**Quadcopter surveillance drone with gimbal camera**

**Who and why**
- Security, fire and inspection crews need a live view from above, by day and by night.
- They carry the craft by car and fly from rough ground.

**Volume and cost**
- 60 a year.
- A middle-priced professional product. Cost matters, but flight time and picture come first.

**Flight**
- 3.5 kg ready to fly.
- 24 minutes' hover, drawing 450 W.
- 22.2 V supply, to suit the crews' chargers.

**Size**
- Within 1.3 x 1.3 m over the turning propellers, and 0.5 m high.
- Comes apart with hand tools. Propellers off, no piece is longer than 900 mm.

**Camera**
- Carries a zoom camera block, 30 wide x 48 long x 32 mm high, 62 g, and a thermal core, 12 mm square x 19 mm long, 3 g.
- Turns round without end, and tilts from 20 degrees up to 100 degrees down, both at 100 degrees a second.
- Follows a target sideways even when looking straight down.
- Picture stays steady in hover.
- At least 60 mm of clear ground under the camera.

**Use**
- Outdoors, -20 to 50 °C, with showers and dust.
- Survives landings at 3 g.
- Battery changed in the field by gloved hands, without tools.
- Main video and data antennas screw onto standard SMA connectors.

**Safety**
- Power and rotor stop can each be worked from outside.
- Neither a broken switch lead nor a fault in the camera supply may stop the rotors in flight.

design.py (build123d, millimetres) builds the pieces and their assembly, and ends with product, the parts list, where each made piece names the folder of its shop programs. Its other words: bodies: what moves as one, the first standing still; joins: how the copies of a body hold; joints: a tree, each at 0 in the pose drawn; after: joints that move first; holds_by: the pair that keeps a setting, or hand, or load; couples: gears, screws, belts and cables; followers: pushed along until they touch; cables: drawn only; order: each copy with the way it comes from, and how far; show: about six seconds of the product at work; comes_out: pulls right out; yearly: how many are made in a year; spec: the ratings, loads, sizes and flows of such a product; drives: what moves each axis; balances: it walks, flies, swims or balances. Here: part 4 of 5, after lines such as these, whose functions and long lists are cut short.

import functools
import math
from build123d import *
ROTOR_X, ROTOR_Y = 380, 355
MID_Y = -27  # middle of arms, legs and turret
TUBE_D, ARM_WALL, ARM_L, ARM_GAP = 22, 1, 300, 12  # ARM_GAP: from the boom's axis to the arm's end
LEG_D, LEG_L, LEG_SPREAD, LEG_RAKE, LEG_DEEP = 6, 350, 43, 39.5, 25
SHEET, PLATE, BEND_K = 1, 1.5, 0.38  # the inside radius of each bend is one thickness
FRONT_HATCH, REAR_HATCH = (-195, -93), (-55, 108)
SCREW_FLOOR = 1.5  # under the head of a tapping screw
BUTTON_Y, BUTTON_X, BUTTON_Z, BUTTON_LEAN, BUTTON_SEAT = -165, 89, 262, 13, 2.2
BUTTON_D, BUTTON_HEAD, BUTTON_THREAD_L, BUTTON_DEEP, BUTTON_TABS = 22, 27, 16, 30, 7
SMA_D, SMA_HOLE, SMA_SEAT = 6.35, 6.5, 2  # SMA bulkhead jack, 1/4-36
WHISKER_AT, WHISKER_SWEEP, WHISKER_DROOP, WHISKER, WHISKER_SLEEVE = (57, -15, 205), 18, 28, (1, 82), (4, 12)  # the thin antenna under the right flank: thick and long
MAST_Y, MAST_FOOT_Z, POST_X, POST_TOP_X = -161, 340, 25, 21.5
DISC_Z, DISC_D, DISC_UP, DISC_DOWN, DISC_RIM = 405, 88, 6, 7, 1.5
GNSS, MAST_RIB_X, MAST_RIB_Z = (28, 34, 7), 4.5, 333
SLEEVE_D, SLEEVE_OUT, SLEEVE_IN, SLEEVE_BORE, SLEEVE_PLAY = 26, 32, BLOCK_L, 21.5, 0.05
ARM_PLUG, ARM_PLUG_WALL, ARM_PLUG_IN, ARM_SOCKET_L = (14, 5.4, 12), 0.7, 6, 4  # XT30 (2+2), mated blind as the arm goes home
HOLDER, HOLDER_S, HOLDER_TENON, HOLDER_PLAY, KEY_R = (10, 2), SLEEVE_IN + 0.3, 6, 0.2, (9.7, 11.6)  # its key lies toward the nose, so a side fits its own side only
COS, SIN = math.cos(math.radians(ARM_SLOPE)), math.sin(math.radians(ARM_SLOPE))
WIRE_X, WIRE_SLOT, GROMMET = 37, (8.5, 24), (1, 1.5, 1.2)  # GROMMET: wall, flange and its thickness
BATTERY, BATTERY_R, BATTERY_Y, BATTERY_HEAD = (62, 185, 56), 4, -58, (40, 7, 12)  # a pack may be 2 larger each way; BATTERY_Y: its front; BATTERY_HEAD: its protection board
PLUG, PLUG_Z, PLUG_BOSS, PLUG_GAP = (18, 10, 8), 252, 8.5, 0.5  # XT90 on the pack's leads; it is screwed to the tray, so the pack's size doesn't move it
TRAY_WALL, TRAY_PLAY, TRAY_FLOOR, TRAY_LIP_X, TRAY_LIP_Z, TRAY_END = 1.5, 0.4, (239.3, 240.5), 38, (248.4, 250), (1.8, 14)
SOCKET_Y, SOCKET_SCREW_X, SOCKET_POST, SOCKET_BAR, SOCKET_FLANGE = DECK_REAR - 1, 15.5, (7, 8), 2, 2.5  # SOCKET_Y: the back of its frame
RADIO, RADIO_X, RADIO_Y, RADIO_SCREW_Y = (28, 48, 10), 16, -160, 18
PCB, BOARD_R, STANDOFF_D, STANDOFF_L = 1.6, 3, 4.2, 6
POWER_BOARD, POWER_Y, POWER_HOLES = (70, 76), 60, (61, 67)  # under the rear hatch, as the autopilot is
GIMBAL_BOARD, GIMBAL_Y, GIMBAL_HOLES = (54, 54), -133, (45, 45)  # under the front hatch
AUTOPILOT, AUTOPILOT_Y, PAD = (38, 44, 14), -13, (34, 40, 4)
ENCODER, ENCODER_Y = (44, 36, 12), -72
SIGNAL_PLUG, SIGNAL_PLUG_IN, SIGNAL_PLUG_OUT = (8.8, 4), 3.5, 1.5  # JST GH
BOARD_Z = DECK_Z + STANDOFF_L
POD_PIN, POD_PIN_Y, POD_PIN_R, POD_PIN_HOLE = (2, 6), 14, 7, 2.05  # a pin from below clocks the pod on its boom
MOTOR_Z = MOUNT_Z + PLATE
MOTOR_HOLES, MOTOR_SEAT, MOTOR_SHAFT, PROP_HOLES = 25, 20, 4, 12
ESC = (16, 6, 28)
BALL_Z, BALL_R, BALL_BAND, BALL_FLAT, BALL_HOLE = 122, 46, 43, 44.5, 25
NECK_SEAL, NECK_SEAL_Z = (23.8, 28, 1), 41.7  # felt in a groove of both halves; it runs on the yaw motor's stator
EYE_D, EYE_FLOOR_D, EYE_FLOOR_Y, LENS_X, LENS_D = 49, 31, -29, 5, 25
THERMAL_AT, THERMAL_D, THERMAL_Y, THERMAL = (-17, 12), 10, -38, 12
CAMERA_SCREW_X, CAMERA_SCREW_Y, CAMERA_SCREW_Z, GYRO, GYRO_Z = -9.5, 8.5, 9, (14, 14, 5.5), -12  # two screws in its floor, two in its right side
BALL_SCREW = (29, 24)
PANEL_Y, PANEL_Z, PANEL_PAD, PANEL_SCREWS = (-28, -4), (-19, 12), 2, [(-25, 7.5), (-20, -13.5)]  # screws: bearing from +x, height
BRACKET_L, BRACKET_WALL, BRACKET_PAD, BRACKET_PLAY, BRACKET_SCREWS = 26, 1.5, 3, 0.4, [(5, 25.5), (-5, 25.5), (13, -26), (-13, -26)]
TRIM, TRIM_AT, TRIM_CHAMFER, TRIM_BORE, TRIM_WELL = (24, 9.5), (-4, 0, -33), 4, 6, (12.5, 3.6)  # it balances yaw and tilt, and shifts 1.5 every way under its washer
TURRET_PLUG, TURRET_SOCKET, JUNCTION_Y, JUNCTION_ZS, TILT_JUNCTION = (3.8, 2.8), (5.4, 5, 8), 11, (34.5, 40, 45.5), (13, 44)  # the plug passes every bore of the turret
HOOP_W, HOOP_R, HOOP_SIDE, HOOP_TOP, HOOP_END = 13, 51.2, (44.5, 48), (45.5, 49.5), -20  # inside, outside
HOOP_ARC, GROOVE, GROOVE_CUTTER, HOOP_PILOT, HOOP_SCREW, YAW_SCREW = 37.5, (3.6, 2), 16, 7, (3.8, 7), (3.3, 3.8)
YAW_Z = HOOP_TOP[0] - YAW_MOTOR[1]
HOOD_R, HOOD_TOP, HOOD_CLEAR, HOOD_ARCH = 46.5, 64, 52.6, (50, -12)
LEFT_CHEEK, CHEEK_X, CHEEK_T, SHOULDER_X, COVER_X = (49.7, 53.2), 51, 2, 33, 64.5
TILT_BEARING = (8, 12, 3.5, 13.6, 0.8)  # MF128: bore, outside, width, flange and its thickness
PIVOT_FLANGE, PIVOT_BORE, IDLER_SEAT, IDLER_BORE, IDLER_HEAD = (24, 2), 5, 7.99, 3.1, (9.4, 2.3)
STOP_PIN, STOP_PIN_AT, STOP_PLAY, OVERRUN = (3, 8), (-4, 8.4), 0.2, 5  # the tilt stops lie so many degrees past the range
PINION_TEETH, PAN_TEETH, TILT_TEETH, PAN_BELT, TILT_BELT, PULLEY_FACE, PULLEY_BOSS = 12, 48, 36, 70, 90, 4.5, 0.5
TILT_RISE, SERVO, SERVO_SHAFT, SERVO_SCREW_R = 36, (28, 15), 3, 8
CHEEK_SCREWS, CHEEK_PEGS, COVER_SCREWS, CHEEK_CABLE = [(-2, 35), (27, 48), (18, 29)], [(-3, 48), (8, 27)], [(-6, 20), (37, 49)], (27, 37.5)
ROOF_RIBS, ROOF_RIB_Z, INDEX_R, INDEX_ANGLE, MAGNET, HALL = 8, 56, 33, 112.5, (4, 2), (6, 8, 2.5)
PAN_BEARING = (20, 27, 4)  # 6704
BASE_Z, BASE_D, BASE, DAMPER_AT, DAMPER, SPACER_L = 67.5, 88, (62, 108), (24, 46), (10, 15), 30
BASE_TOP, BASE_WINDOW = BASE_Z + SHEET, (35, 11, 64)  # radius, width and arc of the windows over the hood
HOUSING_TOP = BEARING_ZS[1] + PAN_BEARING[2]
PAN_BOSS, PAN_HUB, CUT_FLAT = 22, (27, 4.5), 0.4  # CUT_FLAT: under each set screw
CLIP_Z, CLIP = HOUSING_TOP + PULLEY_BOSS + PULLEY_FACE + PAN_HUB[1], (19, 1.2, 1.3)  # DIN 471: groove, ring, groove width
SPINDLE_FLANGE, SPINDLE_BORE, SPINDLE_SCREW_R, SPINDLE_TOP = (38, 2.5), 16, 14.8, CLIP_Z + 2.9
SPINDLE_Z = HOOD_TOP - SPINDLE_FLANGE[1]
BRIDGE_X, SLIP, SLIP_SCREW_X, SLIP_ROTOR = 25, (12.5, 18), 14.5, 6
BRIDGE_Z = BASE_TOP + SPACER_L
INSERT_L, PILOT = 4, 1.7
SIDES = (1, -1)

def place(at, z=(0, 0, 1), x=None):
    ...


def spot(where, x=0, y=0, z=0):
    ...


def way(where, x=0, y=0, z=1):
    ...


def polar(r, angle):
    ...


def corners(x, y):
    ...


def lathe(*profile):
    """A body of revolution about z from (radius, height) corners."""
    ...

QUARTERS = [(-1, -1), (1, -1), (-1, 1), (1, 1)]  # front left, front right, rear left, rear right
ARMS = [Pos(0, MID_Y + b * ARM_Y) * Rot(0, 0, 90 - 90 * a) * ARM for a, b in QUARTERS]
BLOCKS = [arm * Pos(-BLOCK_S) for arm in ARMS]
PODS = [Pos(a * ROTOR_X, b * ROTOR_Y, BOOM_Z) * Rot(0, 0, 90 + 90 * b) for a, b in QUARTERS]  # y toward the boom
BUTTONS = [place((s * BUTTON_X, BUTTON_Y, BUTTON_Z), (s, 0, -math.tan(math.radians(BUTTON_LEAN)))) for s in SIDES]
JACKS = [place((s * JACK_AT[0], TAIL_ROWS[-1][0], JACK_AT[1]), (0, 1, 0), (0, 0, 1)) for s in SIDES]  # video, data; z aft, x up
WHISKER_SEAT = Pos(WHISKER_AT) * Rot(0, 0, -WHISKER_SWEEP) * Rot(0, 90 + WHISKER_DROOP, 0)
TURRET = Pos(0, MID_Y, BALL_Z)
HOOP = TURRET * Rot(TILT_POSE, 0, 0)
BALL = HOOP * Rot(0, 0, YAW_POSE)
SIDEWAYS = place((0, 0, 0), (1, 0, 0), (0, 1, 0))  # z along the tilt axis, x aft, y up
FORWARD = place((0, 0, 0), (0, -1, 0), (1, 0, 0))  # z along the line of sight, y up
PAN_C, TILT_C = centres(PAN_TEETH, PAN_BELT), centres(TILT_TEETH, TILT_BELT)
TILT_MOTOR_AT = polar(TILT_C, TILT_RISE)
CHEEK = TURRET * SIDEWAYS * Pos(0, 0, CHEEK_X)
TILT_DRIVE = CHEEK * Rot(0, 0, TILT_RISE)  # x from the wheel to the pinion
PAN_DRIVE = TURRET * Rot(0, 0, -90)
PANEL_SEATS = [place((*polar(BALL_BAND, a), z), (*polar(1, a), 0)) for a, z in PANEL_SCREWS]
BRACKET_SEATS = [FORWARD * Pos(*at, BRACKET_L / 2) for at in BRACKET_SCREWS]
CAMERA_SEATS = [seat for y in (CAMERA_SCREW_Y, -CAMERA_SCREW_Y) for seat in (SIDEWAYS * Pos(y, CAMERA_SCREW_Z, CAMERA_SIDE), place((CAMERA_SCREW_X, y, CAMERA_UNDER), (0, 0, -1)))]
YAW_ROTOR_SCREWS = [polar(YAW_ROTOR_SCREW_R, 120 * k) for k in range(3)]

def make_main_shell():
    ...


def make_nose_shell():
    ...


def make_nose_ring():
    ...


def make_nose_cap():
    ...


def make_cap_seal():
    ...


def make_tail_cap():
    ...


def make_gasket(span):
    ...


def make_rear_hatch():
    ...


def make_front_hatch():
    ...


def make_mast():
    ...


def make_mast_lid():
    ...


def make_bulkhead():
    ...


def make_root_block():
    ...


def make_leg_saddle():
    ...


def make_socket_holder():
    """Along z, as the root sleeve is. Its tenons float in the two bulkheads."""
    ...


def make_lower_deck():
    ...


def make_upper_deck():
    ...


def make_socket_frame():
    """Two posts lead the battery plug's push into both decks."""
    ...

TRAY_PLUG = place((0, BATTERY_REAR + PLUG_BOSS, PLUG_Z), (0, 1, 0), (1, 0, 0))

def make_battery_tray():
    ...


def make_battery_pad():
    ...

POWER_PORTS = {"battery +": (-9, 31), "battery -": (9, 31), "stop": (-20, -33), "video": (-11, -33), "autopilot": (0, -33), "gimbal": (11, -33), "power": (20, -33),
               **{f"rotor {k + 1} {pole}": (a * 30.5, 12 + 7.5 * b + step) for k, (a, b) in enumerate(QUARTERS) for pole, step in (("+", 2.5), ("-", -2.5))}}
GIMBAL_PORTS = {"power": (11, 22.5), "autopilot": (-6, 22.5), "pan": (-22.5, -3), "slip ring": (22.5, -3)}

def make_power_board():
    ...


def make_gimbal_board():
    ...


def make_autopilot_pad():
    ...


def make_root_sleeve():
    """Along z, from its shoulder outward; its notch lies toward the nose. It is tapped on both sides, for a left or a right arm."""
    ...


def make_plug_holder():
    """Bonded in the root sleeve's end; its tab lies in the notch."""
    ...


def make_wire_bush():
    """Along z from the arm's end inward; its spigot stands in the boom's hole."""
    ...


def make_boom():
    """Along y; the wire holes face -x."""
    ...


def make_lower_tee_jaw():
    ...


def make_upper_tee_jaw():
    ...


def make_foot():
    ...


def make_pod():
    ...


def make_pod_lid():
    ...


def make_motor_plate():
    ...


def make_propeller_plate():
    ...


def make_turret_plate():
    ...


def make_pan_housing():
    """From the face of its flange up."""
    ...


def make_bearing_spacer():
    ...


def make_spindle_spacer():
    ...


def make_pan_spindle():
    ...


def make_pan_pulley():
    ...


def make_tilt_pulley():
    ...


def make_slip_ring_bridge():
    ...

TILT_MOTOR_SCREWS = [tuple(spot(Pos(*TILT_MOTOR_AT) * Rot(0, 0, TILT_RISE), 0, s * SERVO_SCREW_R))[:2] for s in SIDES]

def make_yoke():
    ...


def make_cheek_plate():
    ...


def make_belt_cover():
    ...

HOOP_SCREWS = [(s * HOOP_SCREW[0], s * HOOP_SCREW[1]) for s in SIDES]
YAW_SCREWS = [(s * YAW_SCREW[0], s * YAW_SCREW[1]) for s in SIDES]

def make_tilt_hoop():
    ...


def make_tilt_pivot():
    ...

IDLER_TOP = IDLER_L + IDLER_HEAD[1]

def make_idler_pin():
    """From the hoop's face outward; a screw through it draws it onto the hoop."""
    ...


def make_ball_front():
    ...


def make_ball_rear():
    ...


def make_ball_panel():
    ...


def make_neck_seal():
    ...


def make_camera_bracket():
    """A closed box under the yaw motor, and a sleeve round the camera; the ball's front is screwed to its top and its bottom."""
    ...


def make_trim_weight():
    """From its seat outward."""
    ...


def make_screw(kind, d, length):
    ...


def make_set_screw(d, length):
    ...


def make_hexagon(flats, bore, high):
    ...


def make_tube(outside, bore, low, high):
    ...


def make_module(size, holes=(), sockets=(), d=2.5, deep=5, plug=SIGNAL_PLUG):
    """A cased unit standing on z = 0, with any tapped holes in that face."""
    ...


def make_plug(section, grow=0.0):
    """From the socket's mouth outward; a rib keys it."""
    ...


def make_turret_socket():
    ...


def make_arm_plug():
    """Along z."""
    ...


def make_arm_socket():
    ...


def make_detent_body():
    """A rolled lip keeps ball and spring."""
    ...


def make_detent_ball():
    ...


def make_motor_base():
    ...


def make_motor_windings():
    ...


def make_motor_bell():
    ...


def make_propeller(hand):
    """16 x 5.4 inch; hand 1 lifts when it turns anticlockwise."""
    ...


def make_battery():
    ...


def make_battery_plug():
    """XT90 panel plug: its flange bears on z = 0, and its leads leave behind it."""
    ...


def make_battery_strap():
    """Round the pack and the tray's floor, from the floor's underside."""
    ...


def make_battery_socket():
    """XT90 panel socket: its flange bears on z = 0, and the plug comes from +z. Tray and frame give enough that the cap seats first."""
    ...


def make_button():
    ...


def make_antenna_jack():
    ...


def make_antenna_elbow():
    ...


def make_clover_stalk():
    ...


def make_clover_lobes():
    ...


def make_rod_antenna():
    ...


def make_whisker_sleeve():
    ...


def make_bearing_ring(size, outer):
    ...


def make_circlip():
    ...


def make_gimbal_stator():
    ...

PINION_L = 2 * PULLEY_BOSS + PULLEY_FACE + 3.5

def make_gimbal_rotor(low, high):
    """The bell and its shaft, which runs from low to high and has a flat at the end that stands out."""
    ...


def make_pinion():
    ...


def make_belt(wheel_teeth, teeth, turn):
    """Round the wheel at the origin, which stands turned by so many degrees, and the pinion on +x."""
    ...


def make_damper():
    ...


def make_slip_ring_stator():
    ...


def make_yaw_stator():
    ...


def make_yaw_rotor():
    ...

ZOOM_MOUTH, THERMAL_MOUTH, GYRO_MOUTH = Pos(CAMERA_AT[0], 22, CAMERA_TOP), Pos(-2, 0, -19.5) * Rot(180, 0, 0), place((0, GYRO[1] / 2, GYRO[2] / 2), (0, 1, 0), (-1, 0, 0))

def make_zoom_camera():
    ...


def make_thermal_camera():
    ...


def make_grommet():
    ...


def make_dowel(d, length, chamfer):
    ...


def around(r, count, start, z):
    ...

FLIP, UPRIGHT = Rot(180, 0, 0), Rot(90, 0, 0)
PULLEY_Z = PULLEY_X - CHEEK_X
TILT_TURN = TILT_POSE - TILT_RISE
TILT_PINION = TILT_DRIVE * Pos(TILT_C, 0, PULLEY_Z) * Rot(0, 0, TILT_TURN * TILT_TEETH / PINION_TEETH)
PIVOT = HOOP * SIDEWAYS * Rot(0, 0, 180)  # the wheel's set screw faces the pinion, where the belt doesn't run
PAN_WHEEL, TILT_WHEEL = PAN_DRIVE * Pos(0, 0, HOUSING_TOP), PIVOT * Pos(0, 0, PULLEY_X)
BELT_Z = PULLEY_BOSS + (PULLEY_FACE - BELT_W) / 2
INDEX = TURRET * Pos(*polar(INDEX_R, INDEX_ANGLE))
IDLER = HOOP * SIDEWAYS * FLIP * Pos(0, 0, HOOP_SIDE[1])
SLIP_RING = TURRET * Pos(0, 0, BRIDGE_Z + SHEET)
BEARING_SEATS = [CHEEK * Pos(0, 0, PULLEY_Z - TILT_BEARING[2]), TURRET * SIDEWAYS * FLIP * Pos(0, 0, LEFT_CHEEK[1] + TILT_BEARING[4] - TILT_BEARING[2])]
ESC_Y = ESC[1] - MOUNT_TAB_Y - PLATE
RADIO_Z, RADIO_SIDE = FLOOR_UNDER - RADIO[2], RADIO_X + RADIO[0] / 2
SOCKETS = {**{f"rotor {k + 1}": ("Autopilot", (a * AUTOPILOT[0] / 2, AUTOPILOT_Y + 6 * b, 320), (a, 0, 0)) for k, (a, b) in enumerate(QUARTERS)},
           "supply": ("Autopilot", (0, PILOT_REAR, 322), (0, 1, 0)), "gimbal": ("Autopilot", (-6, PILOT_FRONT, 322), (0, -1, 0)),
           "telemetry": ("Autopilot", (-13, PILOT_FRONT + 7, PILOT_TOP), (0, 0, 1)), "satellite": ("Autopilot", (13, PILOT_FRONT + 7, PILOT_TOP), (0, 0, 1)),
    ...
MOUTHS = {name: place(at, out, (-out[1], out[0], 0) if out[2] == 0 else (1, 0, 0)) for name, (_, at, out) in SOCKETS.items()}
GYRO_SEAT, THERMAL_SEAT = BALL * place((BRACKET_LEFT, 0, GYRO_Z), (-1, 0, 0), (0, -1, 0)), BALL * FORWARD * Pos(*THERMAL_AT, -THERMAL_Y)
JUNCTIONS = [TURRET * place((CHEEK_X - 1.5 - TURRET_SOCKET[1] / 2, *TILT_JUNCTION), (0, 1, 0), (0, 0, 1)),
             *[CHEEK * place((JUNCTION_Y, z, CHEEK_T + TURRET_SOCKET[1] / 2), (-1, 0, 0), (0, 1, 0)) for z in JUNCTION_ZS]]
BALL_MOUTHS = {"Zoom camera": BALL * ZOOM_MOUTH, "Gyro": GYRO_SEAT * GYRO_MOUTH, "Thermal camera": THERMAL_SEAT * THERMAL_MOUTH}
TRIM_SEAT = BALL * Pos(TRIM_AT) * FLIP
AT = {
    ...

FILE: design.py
    "Slip ring screw": [SLIP_RING * Pos(s * SLIP_SCREW_X, 0, -SHEET) * FLIP for s in SIDES],
    # turret: yoke
    "Yoke": [TURRET], "Pan spindle": [PAN_DRIVE], "Pan pulley": [PAN_WHEEL], "Pan circlip": [TURRET * Pos(0, 0, CLIP_Z)], "Index magnet": [INDEX * Pos(0, 0, HOOD_TOP - MAGNET[1])],
    "Yoke insert": [*[TURRET * at for at in around(SPINDLE_SCREW_R, 4, 45, SPINDLE_Z)], *[CHEEK * Pos(*at) for at in CHEEK_SCREWS]],
    "Spindle screw": [TURRET * at for at in around(SPINDLE_SCREW_R, 4, 45, HOOD_TOP)],
    "Pan set screw": [PAN_WHEEL * place((CUT_FLAT - PAN_BEARING[0] / 2 - 4, 0, PULLEY_BOSS + PULLEY_FACE + PAN_HUB[1] / 2), (-1, 0, 0))],
    "Tilt set screw": [TILT_WHEEL * place((CUT_FLAT - TILT_BEARING[0] / 2 - 4, 0, PULLEY_BOSS + PULLEY_FACE / 2), (-1, 0, 0))],
    "Cheek plate": [CHEEK], "Cheek screw": [CHEEK * Pos(*at, CHEEK_T) for at in CHEEK_SCREWS],
    "Belt cover": [CHEEK], "Cover screw": [CHEEK * Pos(*at, CHEEK_T + 2) for at in COVER_SCREWS],
    "Tilt bearing outer": BEARING_SEATS, "Tilt bearing inner": BEARING_SEATS, "Turret socket": JUNCTIONS, "Turret plug": JUNCTIONS,
    "Tilt motor stator": [TILT_DRIVE * Pos(TILT_C) * FLIP], "Tilt motor rotor": [TILT_PINION * Pos(0, 0, -PULLEY_Z) * FLIP],
    "Tilt motor screw": [CHEEK * Pos(*at, CHEEK_T) for at in TILT_MOTOR_SCREWS], "Tilt belt": [TILT_DRIVE * Pos(0, 0, PULLEY_Z + BELT_Z)],
    # turret: hoop and ball
    "Tilt hoop": [HOOP], "Tilt pivot": [PIVOT * Pos(0, 0, HOOP_SIDE[1])], "Tilt pulley": [TILT_WHEEL],
    "Idler pin": [IDLER], "Idler screw": [IDLER * Pos(0, 0, IDLER_TOP)], "Stop pin": [HOOP * SIDEWAYS * Pos(*STOP_PIN_AT, HOOP_SIDE[0])],
    "Pivot screw": [HOOP * SIDEWAYS * Pos(*at, HOOP_SIDE[1] + PIVOT_FLANGE[1]) for at in HOOP_SCREWS],
    "Yaw motor stator": [HOOP * Pos(0, 0, HOOP_TOP[0])], "Yaw motor rotor": [BALL * Pos(0, 0, YAW_Z)],
    "Yaw motor screw": [HOOP * Pos(*at, HOOP_TOP[1]) for at in YAW_SCREWS],
    "Camera bracket": [BALL], "Zoom camera": [BALL], "Thermal camera": [THERMAL_SEAT], "Gyro": [GYRO_SEAT], "Camera plug": list(BALL_MOUTHS.values()),
    "Bracket screw": [BALL * Pos(*at, YAW_Z - BRACKET_PAD) * FLIP for at in YAW_ROTOR_SCREWS], "Camera screw": [BALL * seat * Pos(0, 0, BRACKET_WALL) for seat in CAMERA_SEATS],
    "Trim insert": [TRIM_SEAT], "Trim weight": [TRIM_SEAT], "Trim washer": [TRIM_SEAT * Pos(0, 0, TRIM[1] - TRIM_WELL[1])], "Trim screw": [TRIM_SEAT * Pos(0, 0, TRIM[1] - TRIM_WELL[1] + 0.8)],
    "Ball front": [BALL], "Ball rear": [BALL], "Ball panel": [BALL], "Neck seal": [BALL * Pos(0, 0, NECK_SEAL_Z)],
    "Ball screw": [*[BALL * seat * Pos(0, 0, -BRACKET_WALL) * FLIP for seat in BRACKET_SEATS], *[BALL * place((x, SCREW_FLOOR, z), (0, 1, 0)) for x, z in corners(*BALL_SCREW)]],
    "Panel insert": [BALL * seat * Pos(0, 0, -PANEL_PAD) for seat in PANEL_SEATS], "Panel screw": [BALL * seat * Pos(0, 0, -0.1) for seat in PANEL_SEATS],
    "Lens window": [BALL * FORWARD * Pos(LENS_X, 0, -EYE_FLOOR_Y - 1)], "Thermal window": [THERMAL_SEAT],
}
RADIO_HOLES = [(0, s * RADIO_SCREW_Y) for s in SIDES]
SLIP_END = SPINDLE_Z - 1.5  # where the slip ring's leads come out under the yoke's roof

if __name__ == "__main__":
    def copies(name, piece):
        return [at * piece for at in AT[name]]

    def sockets(name):
        return [AT[name][0].inverse() * MOUTHS[port] for port, (host, *_) in SOCKETS.items() if host == name]

    m3x6, m25x5, m25x6 = make_screw("ISO7380", 3, 6), make_screw("ISO7380", 2.5, 5), make_screw("ISO7380", 2.5, 6)
    m3x5, m2x4, m2x5 = make_screw("ISO7380", 3, 5), make_screw("ISO7045", 2, 4), make_screw("ISO7045", 2, 5)
    tapping, sunk_m2x5 = make_screw("TAPPING", 2.2, 6.5), make_screw("ISO10642", 2, 5)
    insert_m25, insert_m3 = make_tube(3.5, 2.5, -INSERT_L, 0), make_tube(4, 3, -INSERT_L, 0)
    button, gimbal_stator = make_button(), make_gimbal_stator()
    assembly = Compound(children=[
        *copies("Main shell", make_main_shell()),  # Main shell
        *copies("Nose shell", make_nose_shell()),  # Nose shell
        *copies("Nose screw", tapping),  # Nose screw
        *copies("Tail cap", make_tail_cap()),  # Tail cap
        *copies("Tail screw", tapping),  # Tail screw
        *copies("Front hatch", make_front_hatch()),  # Front hatch
        *copies("Rear hatch", make_rear_hatch()),  # Rear hatch
        *copies("Front hatch gasket", make_gasket(FRONT_HATCH)),  # Front hatch gasket
        *copies("Rear hatch gasket", make_gasket(REAR_HATCH)),  # Rear hatch gasket
        *copies("Hatch insert", insert_m25),  # Hatch insert
        *copies("Hatch screw", m25x6),  # Hatch screw
        *copies("Nose ring", make_nose_ring()),  # Nose ring
        *copies("Nose cap", make_nose_cap()),  # Nose cap
        *copies("Cap seal", make_cap_seal()),  # Cap seal
        *copies("Cap insert", make_tube(5, 4, -6, 0)),  # Cap insert
        *copies("Cap washer", make_tube(12, 4.3, 0, 1)),  # Cap washer
        *copies("Cap screw", make_screw("ISO7380", 4, 6)),  # Cap screw
        *copies("Mast", make_mast()),  # Mast
        *copies("Mast lid", make_mast_lid()),  # Mast lid
        *copies("Satellite receiver", make_module(GNSS)),  # Satellite receiver
        *copies("Mast screw", tapping),  # Mast screw
        *copies("Power button", button),  # Power button
        *copies("Motor stop button", button),  # Motor stop button
        *copies("Button nut", make_hexagon(25, BUTTON_D, 3)),  # Button nut
        *copies("Antenna jack", make_antenna_jack()),  # Antenna jack
        *copies("Jack nut", make_hexagon(8, SMA_D, 2)),  # Jack nut
        *copies("Antenna elbow", make_antenna_elbow()),  # Antenna elbow
        *copies("Clover antenna stalk", make_clover_stalk()),  # Clover antenna stalk
        *copies("Clover antenna lobes", make_clover_lobes()),  # Clover antenna lobes
        *copies("Rod antenna", make_rod_antenna()),  # Rod antenna
        *copies("Whisker sleeve", make_whisker_sleeve()),  # Whisker sleeve
        *copies("Whisker wire", make_dowel(*WHISKER, 0.1)),  # Whisker wire
        *copies("Bulkhead", make_bulkhead()),  # Bulkhead
        *copies("Root block", make_root_block()),  # Root block
        *copies("Bulkhead screw", m3x6),  # Bulkhead screw
        *copies("Socket holder", make_socket_holder()),  # Socket holder
        *copies("Arm socket", make_arm_socket()),  # Arm socket
        *copies("Leg saddle", make_leg_saddle()),  # Leg saddle
        *copies("Saddle insert", insert_m3),  # Saddle insert
        *copies("Saddle bolt", make_screw("ISO4762", 3, 35)),  # Saddle bolt
        *copies("Saddle nut", make_hexagon(5.5, 3, 4)),  # Saddle nut
        *copies("Belly screw", m3x6),  # Belly screw
        *copies("Lower deck", make_lower_deck()),  # Lower deck
        *copies("Lower deck screw", m3x6),  # Lower deck screw
        *copies("Video radio", make_module(RADIO, RADIO_HOLES, sockets("Video radio"))),  # Video radio
        *copies("Data radio", make_module(RADIO, RADIO_HOLES, sockets("Data radio"))),  # Data radio
        *copies("Radio screw", m25x5),  # Radio screw
        *copies("Upper deck", make_upper_deck()),  # Upper deck
        *copies("Upper deck screw", m3x6),  # Upper deck screw
        *copies("Board standoff", make_tube(STANDOFF_D, 3, 0, STANDOFF_L)),  # Board standoff
        *copies("Power board", make_power_board()),  # Power board
        *copies("Gimbal board", make_gimbal_board()),  # Gimbal board
        *copies("Board screw", m3x6),  # Board screw
        *copies("Autopilot pad", make_autopilot_pad()),  # Autopilot pad
        *copies("Autopilot", make_module(AUTOPILOT, sockets=sockets("Autopilot"))),  # Autopilot
        *copies("Video processor", make_module(ENCODER, sockets=sockets("Video processor"))),  # Video processor
        *copies("Signal plug", make_plug(SIGNAL_PLUG)),  # Signal plug
        *copies("Grommet", make_grommet()),  # Grommet
        *copies("Socket frame", make_socket_frame()),  # Socket frame
        *copies("Post screw", tapping),  # Post screw
        *copies("Socket insert", insert_m3),  # Socket insert
        *copies("Battery socket", make_battery_socket()),  # Battery socket
        *copies("Socket screw", m3x6),  # Socket screw
        *copies("Battery tray", make_battery_tray()),  # Battery tray
        *copies("Battery", make_battery()),  # Battery
        *copies("Battery plug", make_battery_plug()),  # Battery plug
        *copies("Tray insert", insert_m3),  # Tray insert
        *copies("Plug screw", m3x6),  # Plug screw
        *copies("Battery pad", make_battery_pad()),  # Battery pad
        *copies("Battery strap", make_battery_strap()),  # Battery strap
        *copies("Detent body", make_detent_body()),  # Detent body
        *copies("Detent ball", make_detent_ball()),  # Detent ball
        *copies("Leg", lathe((0, 0), (LEG_D / 2, 0), (LEG_D / 2, LEG_L), (0, LEG_L))),  # Leg
        *copies("Foot", make_foot()),  # Foot
        *copies("Root sleeve", make_root_sleeve()),  # Root sleeve
        *copies("Plug holder", make_plug_holder()),  # Plug holder
        *copies("Arm plug", make_arm_plug()),  # Arm plug
        *copies("Arm tube", make_tube(TUBE_D, TUBE_D - 2 * ARM_WALL, 0, ARM_L)),  # Arm tube
        *copies("Wire bush", make_wire_bush()),  # Wire bush
        *copies("Arm lock screw", make_screw("ISO4762", 3, 10)),  # Arm lock screw
        *copies("Boom", make_boom()),  # Boom
        *copies("Upper tee jaw", make_upper_tee_jaw()),  # Upper tee jaw
        *copies("Lower tee jaw", make_lower_tee_jaw()),  # Lower tee jaw
        *copies("Clamp screw", make_screw("ISO4762", 2.5, 20)),  # Clamp screw
        *copies("Band screw", make_screw("ISO4762", 2.5, 10)),  # Band screw
        *copies("Pod", make_pod()),  # Pod
        *copies("Pod pin", make_dowel(*POD_PIN, 0.2)),  # Pod pin
        *copies("Pod insert", insert_m3),  # Pod insert
        *copies("Pod lid", make_pod_lid()),  # Pod lid
        *copies("Lid screw", tapping),  # Lid screw
        *copies("Motor plate", make_motor_plate()),  # Motor plate
        *copies("Motor plate screw", m3x6),  # Motor plate screw
        *copies("Speed controller", make_module((ESC[0], ESC[2], ESC[1]))),  # Speed controller
        *copies("Motor base", make_motor_base()),  # Motor base
        *copies("Motor windings", make_motor_windings()),  # Motor windings
        *copies("Motor bell", make_motor_bell()),  # Motor bell
        *copies("Motor screw", m3x5),  # Motor screw
        *copies("Propeller anticlockwise", make_propeller(1)),  # Propeller anticlockwise
        *copies("Propeller clockwise", make_propeller(-1)),  # Propeller clockwise
        *copies("Propeller plate", make_propeller_plate()),  # Propeller plate
        *copies("Propeller screw", make_screw("ISO4762", 3, 10)),  # Propeller screw

        *copies("Spacer", make_hexagon(5.5, 3, SPACER_L)),  # Spacer
        *copies("Damper", make_damper()),  # Damper
        *copies("Damper screw", make_screw("ISO7380", 3, 4)),  # Damper screw
        *copies("Turret plate", make_turret_plate()),  # Turret plate
        *copies("Pan housing", make_pan_housing()),  # Pan housing
        *copies("Housing screw", m25x5),  # Housing screw
        *copies("Pan bearing outer", make_bearing_ring(PAN_BEARING, True)),  # Pan bearing outer
        *copies("Pan bearing inner", make_bearing_ring(PAN_BEARING, False)),  # Pan bearing inner
        *copies("Bearing spacer", make_bearing_spacer()),  # Bearing spacer
        *copies("Spindle spacer", make_spindle_spacer()),  # Spindle spacer
        *copies("Pan motor stator", gimbal_stator),  # Pan motor stator
        *copies("Pan motor rotor", make_gimbal_rotor(0.3, HOUSING_TOP - BASE_TOP + PINION_L)),  # Pan motor rotor
        *copies("Gimbal motor screw", m2x4),  # Gimbal motor screw
        *copies("Pinion", make_pinion()),  # Pinion
        *copies("Pinion set screw", make_set_screw(2, 3)),  # Pinion set screw
        *copies("Pan belt", make_belt(PAN_TEETH, PAN_BELT, 0)),  # Pan belt
        *copies("Slip ring bridge", make_slip_ring_bridge()),  # Slip ring bridge
        *copies("Bridge screw", m3x6),  # Bridge screw
        *copies("Slip ring stator", make_slip_ring_stator()),  # Slip ring stator
        *copies("Slip ring rotor", make_tube(SLIP_ROTOR, 3.6, SLIP_END - BRIDGE_Z - SHEET, -0.1)),  # Slip ring rotor
        *copies("Slip ring screw", m2x4),  # Slip ring screw
        *copies("Index switch", make_module(HALL)),  # Index switch
        *copies("Index magnet", make_dowel(*MAGNET, 0.15)),  # Index magnet
        *copies("Yoke", make_yoke()),  # Yoke
        *copies("Yoke insert", insert_m25),  # Yoke insert
        *copies("Pan spindle", make_pan_spindle()),  # Pan spindle
        *copies("Spindle screw", make_screw("ISO10642", 2.5, 6)),  # Spindle screw
        *copies("Pan pulley", make_pan_pulley()),  # Pan pulley
        *copies("Pan set screw", make_set_screw(2.5, 4)),  # Pan set screw
        *copies("Pan circlip", make_circlip()),  # Pan circlip
        *copies("Cheek plate", make_cheek_plate()),  # Cheek plate
        *copies("Cheek screw", m25x6),  # Cheek screw
        *copies("Turret socket", make_turret_socket()),  # Turret socket
        *copies("Turret plug", make_plug(TURRET_PLUG)),  # Turret plug
        *copies("Belt cover", make_belt_cover()),  # Belt cover
        *copies("Cover screw", m2x5),  # Cover screw
        *copies("Tilt bearing outer", make_bearing_ring(TILT_BEARING, True)),  # Tilt bearing outer
        *copies("Tilt bearing inner", make_bearing_ring(TILT_BEARING, False)),  # Tilt bearing inner
        *copies("Tilt motor stator", gimbal_stator),  # Tilt motor stator
        *copies("Tilt motor rotor", make_gimbal_rotor(-PULLEY_Z - PINION_L, SERVO[1] - 1)),  # Tilt motor rotor
        *copies("Tilt motor screw", m2x5),  # Tilt motor screw
        *copies("Tilt belt", make_belt(TILT_TEETH, TILT_BELT, TILT_TURN)),  # Tilt belt
        *copies("Tilt hoop", make_tilt_hoop()),  # Tilt hoop
        *copies("Tilt pivot", make_tilt_pivot()),  # Tilt pivot
        *copies("Pivot screw", sunk_m2x5),  # Pivot screw
        *copies("Tilt pulley", make_tilt_pulley()),  # Tilt pulley
        *copies("Tilt set screw", make_set_screw(2, 4)),  # Tilt set screw
        *copies("Idler pin", make_idler_pin()),  # Idler pin
        *copies("Idler screw", make_screw("ISO7380", 3, 12)),  # Idler screw
        *copies("Stop pin", make_dowel(*STOP_PIN, 0.3)),  # Stop pin
        *copies("Yaw motor stator", make_yaw_stator()),  # Yaw motor stator
        *copies("Yaw motor rotor", make_yaw_rotor()),  # Yaw motor rotor
        *copies("Yaw motor screw", make_screw("ISO10642", 2, 8)),  # Yaw motor screw
        *copies("Camera bracket", make_camera_bracket()),  # Camera bracket
        *copies("Bracket screw", make_screw("ISO7045", 2, 6)),  # Bracket screw
        *copies("Trim weight", make_trim_weight()),  # Trim weight
        *copies("Trim insert", insert_m3),  # Trim insert
        *copies("Trim washer", make_tube(9, 3.2, 0, 0.8)),  # Trim washer
        *copies("Trim screw", make_screw("ISO7380", 3, 10)),  # Trim screw
        *copies("Zoom camera", make_zoom_camera()),  # Zoom camera
        *copies("Camera screw", m2x5),  # Camera screw
        *copies("Thermal camera", make_thermal_camera()),  # Thermal camera
        *copies("Gyro", make_module(GYRO, sockets=[GYRO_MOUTH], plug=TURRET_PLUG)),  # Gyro
        *copies("Camera plug", make_plug(TURRET_PLUG)),  # Camera plug
        *copies("Neck seal", make_neck_seal()),  # Neck seal
        *copies("Ball front", make_ball_front()),  # Ball front
        *copies("Ball rear", make_ball_rear()),  # Ball rear
        *copies("Ball screw", tapping),  # Ball screw
        *copies("Ball panel", make_ball_panel()),  # Ball panel
        *copies("Panel insert", make_tube(3, 2, -INSERT_L, 0)),  # Panel insert
        *copies("Panel screw", sunk_m2x5),  # Panel screw
        *copies("Lens window", lathe((0, 0), (LENS_D / 2 + 1, 0), (LENS_D / 2 + 1, 1), (0, 1))),  # Lens window
        *copies("Thermal window", lathe((0, 0), (THERMAL_D / 2, 0), (THERMAL_D / 2, 1), (0, 1))),  # Thermal window
    ])


# ================================================================ wiring
def lead(d, finish, *points, body="frame"):
    """A cable through corners, rounded to 3.1 d. A point may be (point, radius); a name among them is the body that carries those after it."""
    run = []
    for point in points:
        if isinstance(point, str):
            body = point
        else:
            at, radius = point if len(tuple(point)) == 2 else (point, 3.1 * d)
            run.append((body, Vector(at), radius))
    through = [[run[0][0], run[0][1], (run[1][1] - run[0][1]).normalized()]]
    for (_, before, _), (body, at, radius), (_, after, _) in zip(run, run[1:], run[2:]):
        come, go = (at - before).normalized(), (after - at).normalized()
        back = radius * math.tan(math.radians(come.get_angle(go)) / 2)
        through += [[body, at - come * back, come], [body, at + go * back, go]] if back > 0.3 else [[body, at, go]]
    through.append([run[-1][0], run[-1][1], (run[-1][1] - run[-2][1]).normalized()])
    through = [p for k, p in enumerate(through) if k == 0 or (p[1] - through[k - 1][1]).length > 0.3]
    return {"d": d, "finish": finish, "through": [[b, [round(v, 2) for v in p], [round(v, 3) for v in w]] for b, p, w in through]}


def rise(board_y, port, z):
    """From a port straight up to z."""
    return [(port[0], board_y + port[1], height) for height in (BOARD_Z + PCB, z)]


def plug(name):
    return spot(MOUTHS[name], 0, 0, SIGNAL_PLUG_OUT)


def power_port(name, z=324):
    return rise(POWER_Y, POWER_PORTS[name], z)


def gimbal_port(name, z=324):
    return rise(GIMBAL_Y, GIMBAL_PORTS[name], z)


def to_arm(k, across, z):
    """Down through the upper deck to the arm's socket."""
    turn = spot(ARMS[k], -(ROTOR_X - WIRE_X) / COS, across)
    return [(turn.X, turn.Y, z), turn, spot(BLOCKS[k], -HOLDER_S - ARM_SOCKET_L, across)]


def to_pod(k, across, stack):
    """From the arm's plug along arm and boom to the speed controller."""
    arm, pod = ARMS[k], PODS[k]
    return [spot(BLOCKS[k], ARM_PLUG[2] - SLEEVE_IN, across), spot(BLOCKS[k], 30, across), spot(arm, -60, 0, stack), spot(arm, 0, 0, stack), spot(pod, 0, 80, stack), spot(pod, 0, ESC_Y, stack)]


def rotor_wires(k):
    a, b = QUARTERS[k]
    beside, poles = plug(f"rotor {k + 1}"), (("red plastic", "+", -4.3 * a, 2.7, 339), ("black plastic", "-", 4.3 * a, -2.7, 336))
    return [*[lead(2.4, colour, *power_port(f"rotor {k + 1} {pole}", z), *([(a * 42, POWER_Y - 15, z - 2), (a * 40, -40, z - 13)] if b < 0 else []), *to_arm(k, across, z - 13 * (b < 0)))
              for colour, pole, across, _, z in poles],
            *[lead(2.4, colour, *to_pod(k, across, stack)) for colour, _, across, stack, _ in poles],
            lead(1.5, "white plastic", beside, (a * 32, beside.Y, 320), *to_arm(k, 0, 320)), lead(1.5, "white plastic", *to_pod(k, 0, 0)),
            *[lead(1.6, "black silicone", *[spot(PODS[k], *p) for p in ((3 * n, ESC_Y, 19), (3 * n, -11 - n, 19), (17.5, -2 * n, 19), (17.5, -2 * n, MOTOR_Z + 5))]) for n in (-1, 0, 1)]]


def to_junction(k):
    """Six of the slip ring's leads, under the yoke's roof and through the cheek's bush to their socket."""
    (u, v), (aft, up), back = polar(1.1, 90 * k - 135), CHEEK_CABLE, spot(TURRET.inverse() * JUNCTIONS[k], 0, 0, -TURRET_SOCKET[2])
    route = [(24, 2 + 2 * k, 54.5), (41 + u, 16 + u, 49 + v), (41 + u, aft + u, up + v), (back.X, aft + u, up + v)] if k else [(28, -3, 54.5), (back.X, -2, back.Z)]
    return ["yoke", *[spot(TURRET, *p) for p in ((u, v, SLIP_END), (u, v, 54.5), *route, back)]]


def to_hoop(k, y, deep=GROOVE[1] / 2):
    """From a plug under the belt cover through the hollow pivot, and up the hoop's groove, in which it is bedded in silicone."""
    groove, top, outside, low = HOOP_SIDE[0] + deep, HOOP_TOP[0] + deep, COVER_X - 3.2, deep - 1.6
    return ["yoke", *[spot(JUNCTIONS[k], 0, 0, SIGNAL_PLUG_OUT + out) for out in (0, 4 + k)], spot(TURRET, outside, 3 + y, 22), spot(TURRET, outside, y, low),
            "hoop", spot(HOOP, groove, y, low), (spot(HOOP, groove, y, top), HOOP_ARC + deep)]


def to_ball(name, x, y, deep, *points):
    """On from the groove, down the yaw motor's bore to a plug in the ball."""
    return [spot(HOOP, x, y, HOOP_TOP[0] + deep), spot(HOOP, x, y, YAW_Z + 5), "ball", *[spot(BALL, *p) for p in points], *[spot(BALL_MOUTHS[name], 0, 0, SIGNAL_PLUG_OUT + out) for out in (8, 0)]]


def button_wires(name, side):
    tab = BUTTON_DEEP + BUTTON_TABS
    return [lead(1.3, colour, *power_port(name, z + 6), (side * 47, 10, z), (side * 47, -135, z), (side * 42, BUTTON_Y - y, z), *[spot(BUTTONS[side < 0], 0, y, -deep) for deep in (tab + 11, tab)])
            for colour, y, z in (("red plastic", 3, 318.5), ("black plastic", -3, 320))]


def to_turret(port, side, y, z, start=0):
    """From the gimbal board aft along the deck's edge, and down beside the battery."""
    x, near = GIMBAL_PORTS[port]
    return [*rise(GIMBAL_Y, (x, near + start), z), (side * 49, GIMBAL_Y + near + start + 8, z), (side * 49, y, z)]


SLIP_Z = BALL_Z + BRIDGE_Z + SHEET + 5
PACK_HEAD = TRAY_FLOOR[1] + BATTERY[2] - 2 - BATTERY_HEAD[2] - PLUG_Z
# Rails
#   22.2 V, 20 to 28 A in hover and 88 A at most: battery with its own protection, XT90 plug and socket, two 12 AWG leads, power board;
#     through its shunts and its stop switch to four XT30 sockets, and on 16 AWG PTFE pairs by the arms' plugs to the four 30 A speed controllers.
#     The battery itself holds the stop switch on, so the rotors need neither converter
#   12 V, 2 A from the power board, behind a 3 A fuse of its own: on a 2 A fuse the gimbal board (pan, tilt and yaw motors; zoom camera on 0.5 A), on a 1 A fuse video processor and video radio
#   5 V, 2 A from the power board, behind a 2 A fuse of its own: autopilot, and from it the satellite receiver and the data radio with its two antennas
#   3.3 V: from the gimbal board for encoders, index switch and gyro; from the video processor for the thermal camera
# Each rotor motor: three phase leads from its speed controller, which has a signal pair from the autopilot. No brakes.
# Pan motor, its encoder and the index switch: one plug on the gimbal board. Tilt and yaw motors, their encoders, the gyro and the cameras: through the slip ring, six ways to each of its sockets.
#   On from there the cores are 34 AWG PTFE and micro coax, 0.42 thick: six to each motor, five to the zoom camera, three each to gyro and thermal camera.
# Each camera has its own input on the video processor; the autopilot picks one and starts the recorder.
# The gimbal board steadies the ball by the gyro on the camera's bracket, and points it as the autopilot says. At each start the pan seeks its index and the tilt its stop.
# Both buttons close for off, so an open contact or a lost plug leaves the craft flying. Motor stop button: cuts all four rotors. Power button: cuts them and both converters.
CABLES = [
    *[lead(4.5, colour, (x / 2, SOCKET_Y + SOCKET_FLANGE + 2, PLUG_Z), (x / 2, SOCKET_Y + 22, PLUG_Z), (x, SOCKET_Y + 22, 331), *power_port(name, 331)[::-1])
      for name, colour in (("battery +", "red silicone"), ("battery -", "black silicone")) for x in [POWER_PORTS[name][0]]],
    *[lead(4.5, colour, *[spot(TRAY_PLUG, s * x, -up, -4) for x, up in ((14, PACK_HEAD), (14, PACK_HEAD - 6), (4.5, 9.5), (4.5, 3.5))]) for s, colour in ((-1, "red silicone"), (1, "black silicone"))],
    *[wire for k in range(4) for wire in rotor_wires(k)],
    *button_wires("power", 1), *button_wires("stop", -1),
    lead(2.4, "grey plastic", *power_port("autopilot", 328), plug("supply") + Vector(0, 6, 0), plug("supply")),
    lead(2.4, "grey plastic", *power_port("gimbal", 330), *gimbal_port("power", 330)[::-1]),
    lead(2.4, "grey plastic", *power_port("video", 331), (-11, ENCODER_Y + 8, 331), plug("video supply")),
    lead(2, "grey plastic", plug("gimbal"), (-6, ENCODER_Y, 322), *gimbal_port("autopilot", 327)[::-1]),
    lead(2, "grey plastic", *to_turret("pan", -1, MID_Y - 14, 327, 1), (-49, MID_Y - 14, 224), (-27, MID_Y - 33, 212), (-24, MID_Y - 33, BALL_Z + BASE_TOP + 2.2), (-12.9, MID_Y - 33, BALL_Z + BASE_TOP + 2.2)),
    lead(1.2, "grey plastic", *to_turret("pan", -1, MID_Y + 17, 329, -2), (-49, MID_Y + 17, 224), spot(INDEX, 0, 0, BASE_TOP + 16), spot(INDEX, 0, 0, BASE_TOP + HALL[2])),
    lead(2.4, "grey plastic", *to_turret("slip ring", 1, MID_Y - 14, 328), (49, MID_Y - 14, SLIP_Z), (20, MID_Y - 2, SLIP_Z), (5.9, MID_Y - 2, SLIP_Z)),
    *[lead(1.8, "black plastic", (x, MID_Y + y, SLIP_Z), (side, MID_Y + y, SLIP_Z), (side, MID_Y + y, 314), (side, plug(name).Y, 314), plug(name))
      for name, x, y, side in (("video in", 6.1, 1, 53), ("thermal in", 5.4, 3, 51))],
    lead(2, "grey plastic", plug("payload"), plug("video control")),
    lead(2.4, "grey plastic", plug("video out"), (46, plug("video out").Y, 314), (46, RADIO_Y + 14, 314), (46, RADIO_Y + 14, RADIO_Z + 5), plug("Video radio")),
    lead(2.4, "grey plastic", plug("telemetry"), plug("telemetry") + Vector(0, 0, 9), (-44, ENCODER_Y, 332), (-44, RADIO_Y + 14, 332), (-44, RADIO_Y + 14, RADIO_Z + 5), plug("Data radio")),
    lead(2, "black plastic", (GNSS[0] / 2, MAST_Y, DISC_Z), (POST_TOP_X - 0.35, MAST_Y, DISC_Z), (POST_X + 0.7, MAST_Y, 330), (16, -100, 330.5), plug("satellite") + Vector(0, 0, 8), plug("satellite")),
    # the antennas' leads run aft under the lower deck, round the turret, and up beside the pack to the tail
    *[lead(1.8, "brown plastic", (s * RADIO_X, RADIO_Y - 10, RADIO_Z), (s * RADIO_X, RADIO_Y - 10, 217),
           *[(s * x, y, z) for x, y, z in ((16, -120, 222), (16, -80, 222), (37, -80, 222), (37, 25, 222), (16, 25, 222), (16, 72, 222), (46, 72, 222), (46, 110, 290))],
           spot(jack, 0, 0, -28), spot(jack, 0, 0, -9)) for s, jack in zip(SIDES, JACKS)],
    lead(1.1, "brown plastic", (6 - RADIO_X, RADIO_Y + 10, RADIO_Z), *[(x, y, 219) for x, y in ((6 - RADIO_X, RADIO_Y + 10), (14, -120), (14, -80), (38, -80))],
         *[spot(WHISKER_SEAT, 0, 0, z) for z in (-20, -WHISKER_SLEEVE[1] / 2)]),
    *[lead(1.6, "grey plastic", *to_junction(k)) for k in range(4)],
    lead(1.3, "grey plastic", "yoke", *[spot(JUNCTIONS[0], 0, 0, SIGNAL_PLUG_OUT + out) for out in (0, 4)], spot(CHEEK, *(Vector(TILT_MOTOR_AT) + Vector(*polar(SERVO[0] / 2, 170), -2.8)))),
    lead(1.3, "grey plastic", *to_hoop(1, -1.1), spot(HOOP, 3.5, -1.1, HOOP_TOP[0] + 0.65)),
    lead(1.2, "black plastic", *to_hoop(2, 0.2), *to_ball("Zoom camera", -0.6, 0.2, 1, (0, 0, 26), (1, 18, 25))),
    lead(0.9, "black plastic", *to_hoop(3, 1.3, 0.5), *to_ball("Gyro", 0.4, 1.3, 0.5, (0, 1, 24), (-17, 1, 24))),
    lead(0.9, "black plastic", *to_hoop(3, 1.3, 1.5), *to_ball("Thermal camera", -0.6, 1.3, 1.5, (-1, 0, 23), (-19, -1, 23))),
]


# ================================================================ product
def named(name, *numbers):
    return [f"{name}-{k}" for k in numbers or range(1, len(AT[name]) + 1)]


def every(*names):
    return [copy for name in names for copy in named(name)]


def put(name, *numbers, side=(0, 0, 1), travel=20):
    """Steps that bring copies in from a side given in their own frames; those that come the same way share a step."""
    ways = {}
    for copy in named(name, *numbers):
        ways.setdefault(tuple(round(v, 5) + 0 for v in way(AT[name][int(copy.rpartition("-")[2]) - 1], *side)), []).append(copy)
    return [{"put": group, "from": list(toward), "travel": travel} for toward, group in ways.items()]


def bring(what, toward, travel):
    return [{"put": what if isinstance(what, list) else [what], "from": list(Vector(toward).normalized()), "travel": travel}]


def group(name, first, *steps):
    return [{"group": name, "steps": [{"put": first if isinstance(first, list) else [first]}, *[step for some in steps for step in some]]}]


def of(k, count):
    """The numbers of the k-th set of copies."""
    return range(k * count + 1, (k + 1) * count + 1)


def made(material, finish, **more):
    return {"material": material, "finish": finish, **more}


def unit(name, material, finish, grams, *threads, **more):
    return {"bought": name, "material": material, "finish": finish, "grams": grams, **({"threads": [t for some in threads for t in some]} if threads else {}), **more}


def tapped(d, places, toward=(0, 0, 1), deep=4, pitch=None, male=False):
    return [{"male": male, "d": d, "pitch": pitch or {2: 0.4, 2.5: 0.45, 3: 0.5}[d], "from": list(Vector(at)), "to": list(Vector(at) + Vector(toward) * deep)} for at in places]


def stock(name, finish="stainless steel"):
    return {"bought": name, "finish": finish}


AL, AL_HARD, AL_SHEET, NYLON = "aluminium 6061-T6", "aluminium 7075-T6", "aluminium 5052-H32", "PA12"
SILVER, BLACK, GLOSS, ANODISED, BARE, DARK = "#c6c8cb paint", "#26272a plastic", "#17181a paint", "black anodised", "aluminium", "blackened steel"
SMA_PITCH = 25.4 / 36
ROTOR_MOTOR = "brushless outrunner motor 4010, 370 KV, shaft 4, conical bell, 22 A"
PAN_MOTOR, TILT_MOTOR = (f"brushless gimbal motor 2208 with magnetic absolute encoder, 12 V, 0.03 N m, {shaft} shaft 3" for shaft in ("front", "rear"))
YAW_DRIVE = "brushless gimbal motor 1804 with hollow shaft and magnetic absolute encoder, 12 V, 0.015 N m"
SLIP_CAPSULE, CLOVER_LEAF = "capsule slip ring 12.5 mm, 24 ways, 2 A", "clover-leaf antenna 5.8 GHz with SMA elbow"
PAN_BALLS, TILT_BALLS = "ball bearing 6704-2Z 20 x 27 x 4", "flanged ball bearing MF128-2Z 8 x 12 x 3.5"
PACK, PLUNGER = "lithium polymer pack 6S 22.2 V 10 Ah with protection, thermistor and XT90 plug", "press-in ball plunger 6 x 7 with collar, stainless steel, 5.5 to 11.5 N"
WIRE_ANTENNA, FOAM_STRIP = "quarter-wave wire antenna 868 MHz with sleeve and lead", "self-adhesive closed-cell EPDM foam strip 3 x 1.5, {} long"
BUTTON_THREAD = tapped(BUTTON_D, [(0, 0, 0)], (0, 0, -1), BUTTON_THREAD_L, 1, True)
SERVO_THREADS = tapped(2, [(0, s * SERVO_SCREW_R, 0) for s in SIDES])

PIECES = {
    "Main shell": made(NYLON, SILVER), "Nose shell": made(NYLON, SILVER), "Front hatch": made(NYLON, SILVER), "Rear hatch": made(NYLON, SILVER),
    "Tail cap": made(NYLON, BLACK), "Nose cap": made(NYLON, BLACK), "Mast": made(NYLON, BLACK), "Mast lid": made(NYLON, BLACK),
    "Nose ring": made(AL_SHEET, BARE), "Bulkhead": made(AL_HARD, ANODISED), "Root block": made(AL, BARE), "Leg saddle": made(NYLON, BLACK),
    "Lower deck": made(AL_SHEET, ANODISED), "Upper deck": made(AL_SHEET, ANODISED), "Battery tray": made(NYLON, BLACK), "Socket frame": made(NYLON, BLACK),
    "Power board": made("FR4", "green"), "Gimbal board": made("FR4", "green"), "Autopilot pad": made("foam", "grey foam"), "Cap seal": made("foam", "black foam"),
    "Battery pad": made("foam", "grey foam"), "Socket holder": made(NYLON, BLACK), "Plug holder": made(NYLON, BLACK),
    "Foot": made(AL, BARE), "Root sleeve": made(AL, BARE), "Boom": made(AL_HARD, ANODISED), "Wire bush": made(NYLON, BLACK),
    "Upper tee jaw": made(AL, ANODISED), "Lower tee jaw": made(AL, ANODISED),
    "Pod": made(NYLON, GLOSS), "Pod lid": made(NYLON, GLOSS), "Motor plate": made(AL_SHEET, ANODISED), "Propeller plate": made(AL_SHEET, ANODISED),
    "Turret plate": made(AL_HARD, ANODISED), "Pan housing": made(AL, BARE), "Bearing spacer": made(AL, BARE), "Slip ring bridge": made(AL_HARD, ANODISED),
    "Yoke": made(NYLON, SILVER), "Pan spindle": made(AL, BARE), "Spindle spacer": made(AL, BARE), "Pan pulley": made(AL, BARE), "Cheek plate": made(AL_HARD, ANODISED), "Belt cover": made(NYLON, SILVER),
    "Tilt hoop": made(AL, ANODISED), "Tilt pivot": made(AL, BARE), "Tilt pulley": made(AL, BARE), "Idler pin": made("stainless steel 303", "stainless steel"),
    "Camera bracket": made(NYLON, BLACK), "Trim weight": made("brass C360", "brass"), "Neck seal": made("felt", "black felt"),
    "Ball front": made(NYLON, SILVER), "Ball rear": made(NYLON, SILVER), "Ball panel": made(NYLON, SILVER),
}
for piece_name, entry in PIECES.items():
    entry["folder"] = piece_name.lower().replace(" ", "_")
# Every machine screw and set screw goes in with medium thread lock.
PIECES |= {
    **{name: stock("ISO7380 M3x6") for name in ("Bulkhead screw", "Belly screw", "Lower deck screw", "Upper deck screw", "Board screw", "Socket screw", "Plug screw", "Motor plate screw", "Bridge screw")},
    **{name: stock("ISO7380 M2.5x5") for name in ("Radio screw", "Housing screw")},
    **{name: stock("ISO7045 M2x4") for name in ("Gimbal motor screw", "Slip ring screw")}, "Bracket screw": stock("ISO7045 M2x6"), "Camera screw": stock("ISO7045 M2x5"),
    **{name: stock("TAPPING 2.2x6.5", DARK) for name in ("Nose screw", "Tail screw", "Mast screw", "Lid screw", "Ball screw", "Post screw")},
    "Hatch screw": stock("ISO7380 M2.5x6", DARK), "Cheek screw": stock("ISO7380 M2.5x6"), "Motor screw": stock("ISO7380 M3x5"), "Propeller screw": stock("ISO4762 M3x10"),
    "Band screw": stock("ISO4762 M2.5x10", DARK), "Pod pin": stock("ISO2338 2x6"), "Trim screw": stock("ISO7380 M3x10"),
    "Trim washer": unit("large washer ISO 7093 3.2 x 9 x 0.8", "stainless steel", "stainless steel", 0.35),
    "Damper screw": stock("ISO7380 M3x4"), "Saddle bolt": stock("ISO4762 M3x35"), "Arm lock screw": stock("ISO4762 M3x10"), "Saddle nut": stock("ISO10511 M3"),
    "Clamp screw": stock("ISO4762 M2.5x20", DARK), "Spindle screw": stock("ISO10642 M2.5x6"), "Tilt motor screw": stock("ISO7045 M2x5"), "Cover screw": stock("ISO7045 M2x5"),
    "Pivot screw": stock("ISO10642 M2x5"), "Panel screw": stock("ISO10642 M2x5", DARK), "Yaw motor screw": stock("ISO10642 M2x8", DARK),
    "Pinion set screw": stock("ISO4026 M2x3"), "Pan set screw": stock("ISO4026 M2.5x4"), "Tilt set screw": stock("ISO4026 M2x4"),
    **{name: stock(f"INSERT M{d}x4", "brass") for name, d in (("Hatch insert", 2.5), ("Yoke insert", 2.5), ("Saddle insert", 3), ("Pod insert", 3), ("Socket insert", 3), ("Panel insert", 2),
                                                           ("Tray insert", 3), ("Trim insert", 3))},
    "Cap insert": stock("INSERT M4x6", "brass"), "Cap screw": stock("ISO7380 M4x6"), "Cap washer": unit("large washer ISO 7093 4.3 x 12 x 1", "stainless steel", "stainless steel", 0.8),
    "Board standoff": stock("STANDOFF M3x6"), "Idler screw": stock("ISO7380 M3x12"), "Stop pin": stock("ISO2338 3x8"), "Index magnet": stock("MAGNET 4x2", "nickel"),
    "Index switch": unit("Hall switch on a carrier with leads, 3.3 V, operates at 3 mT", "PA6", BLACK, 0.3),
    "Grommet": unit("oval rubber grommet for a slot 24 x 8.5, 1 mm panel", "rubber EPDM", "black rubber", 0.5, flexible=True),
    "Spacer": unit("hexagon standoff M3 x 30, aluminium", "aluminium", BARE, 1.7, tapped(3, [(0, 0, 0)], deep=SPACER_L)),
    "Damper": unit("soft silicone mount 10 x 15, 0.9 N/mm, M3 stud and tapped hole", "silicone", "black rubber", 2, tapped(3, [(0, 0, 0)]), tapped(3, [(0, 0, DAMPER[1])], deep=5, male=True)),
    "Arm tube": unit("carbon fibre tube 22 x 20, 300 long", "carbon fibre", "#1c1d1f plastic", 30.5), "Leg": unit("carbon fibre rod 6, 350 long", "carbon fibre", "#1c1d1f plastic", 15),
    "Battery": unit(PACK, "lithium cells", "#2b3f66 plastic", 1242), "Battery plug": unit(PACK, "PA6", "yellow plastic", 8),
    "Battery strap": unit("hook-and-loop strap 16 x 0.8, 280 long", "fabric", "black fabric", 2, flexible=True),
    "Detent body": unit(PLUNGER, "stainless steel", "stainless steel", 0.75), "Detent ball": unit(PLUNGER, "stainless steel", "stainless steel", 0.5),
    "Front hatch gasket": unit(FOAM_STRIP.format(520), "foam", "black foam", 0.4), "Rear hatch gasket": unit(FOAM_STRIP.format(650), "foam", "black foam", 0.5),
    "Arm plug": unit("plug XT30 (2+2), 30 A, with two signal pins", "PA6", "yellow plastic", 1.3), "Arm socket": unit("socket XT30 (2+2), 30 A, with two signal pins", "PA6", "yellow plastic", 1.3),
    "Whisker sleeve": unit(WIRE_ANTENNA, "PVC", BLACK, 0.3), "Whisker wire": unit(WIRE_ANTENNA, "copper", "tin", 0.4),
    "Battery socket": unit("XT90 anti-spark panel socket, 90 A", "PA6", "yellow plastic", 11),
    "Autopilot": unit("autopilot module with gyros, accelerometers and barometer, 5 V 1.5 W", "PC", "#303236 plastic", 26),
    "Satellite receiver": unit("GNSS receiver with patch antenna and compass, 5 V 0.3 W", "ceramic", "#b9a98a plastic", 14),
    "Video processor": unit("video processor and recorder module with two camera inputs, 12 V 3 W", "aluminium", ANODISED, 24),
    "Video radio": unit("video transmitter 5.8 GHz, 12 V 3 W", "aluminium", "red anodised", 20, tapped(2.5, RADIO_HOLES, deep=5)),
    "Data radio": unit("telemetry and control radio 868 MHz, 5 V 1.5 W", "aluminium", BARE, 18, tapped(2.5, RADIO_HOLES, deep=5)),
    "Signal plug": unit("plug housing JST GH, 6 ways, latched, with crimped contacts", "PA6", "white plastic", 0.2),
    **{name: unit("plug housing 1 mm pitch, 2 x 3 ways, 1 A, latched, with crimped contacts", "PA6", "white plastic", 0.1) for name in ("Turret plug", "Camera plug")},
    "Turret socket": unit("in-line socket housing 1 mm pitch, 2 x 3 ways, 1 A, with crimped contacts", "PA6", "white plastic", 0.2),
    "Power button": unit("sealed latching push button 22 mm, nylon, normally closed, 30 V 2 A", "PA6", BLACK, 11, BUTTON_THREAD),
    "Motor stop button": unit("sealed latching push button 22 mm, nylon, normally open, 30 V 2 A", "PA6", BLACK, 11, BUTTON_THREAD),
    "Button nut": unit("panel nut M22 x 1, nylon", "PA6", BLACK, 0.6, tapped(BUTTON_D, [(0, 0, 0)], deep=3, pitch=1)),
    "Antenna jack": unit("SMA bulkhead jack 1/4-36", "brass", "gold", 2.5, tapped(SMA_D, [(0, 0, -SMA_SEAT)], deep=10, pitch=SMA_PITCH, male=True)),
    "Jack nut": unit("SMA panel nut 1/4-36", "brass", "gold", 0.4, tapped(SMA_D, [(0, 0, 0)], deep=2, pitch=SMA_PITCH)),
    "Antenna elbow": unit(CLOVER_LEAF, "brass", "gold", 6, tapped(SMA_D, [(0, 0, 3)], deep=5, pitch=SMA_PITCH)),
    "Clover antenna stalk": unit(CLOVER_LEAF, "PVC", BLACK, 3), "Clover antenna lobes": unit(CLOVER_LEAF, "copper", "tin", 1),
    "Rod antenna": unit("rod antenna 868 MHz with right-angle SMA plug", "TPU", BLACK, 7, tapped(SMA_D, [(0, 0, 2.5)], deep=5.5, pitch=SMA_PITCH)),
    "Speed controller": unit("brushless speed controller 30 A, 6S, opto input", "aluminium", "#23406e plastic", 9),
    "Motor base": unit(ROTOR_MOTOR, "aluminium 7075", ANODISED, 16.5, tapped(3, [polar(MOTOR_HOLES / 2, 90 * k) for k in range(4)])),
    "Motor windings": unit(ROTOR_MOTOR, "copper on silicon steel", "copper", 49.6),
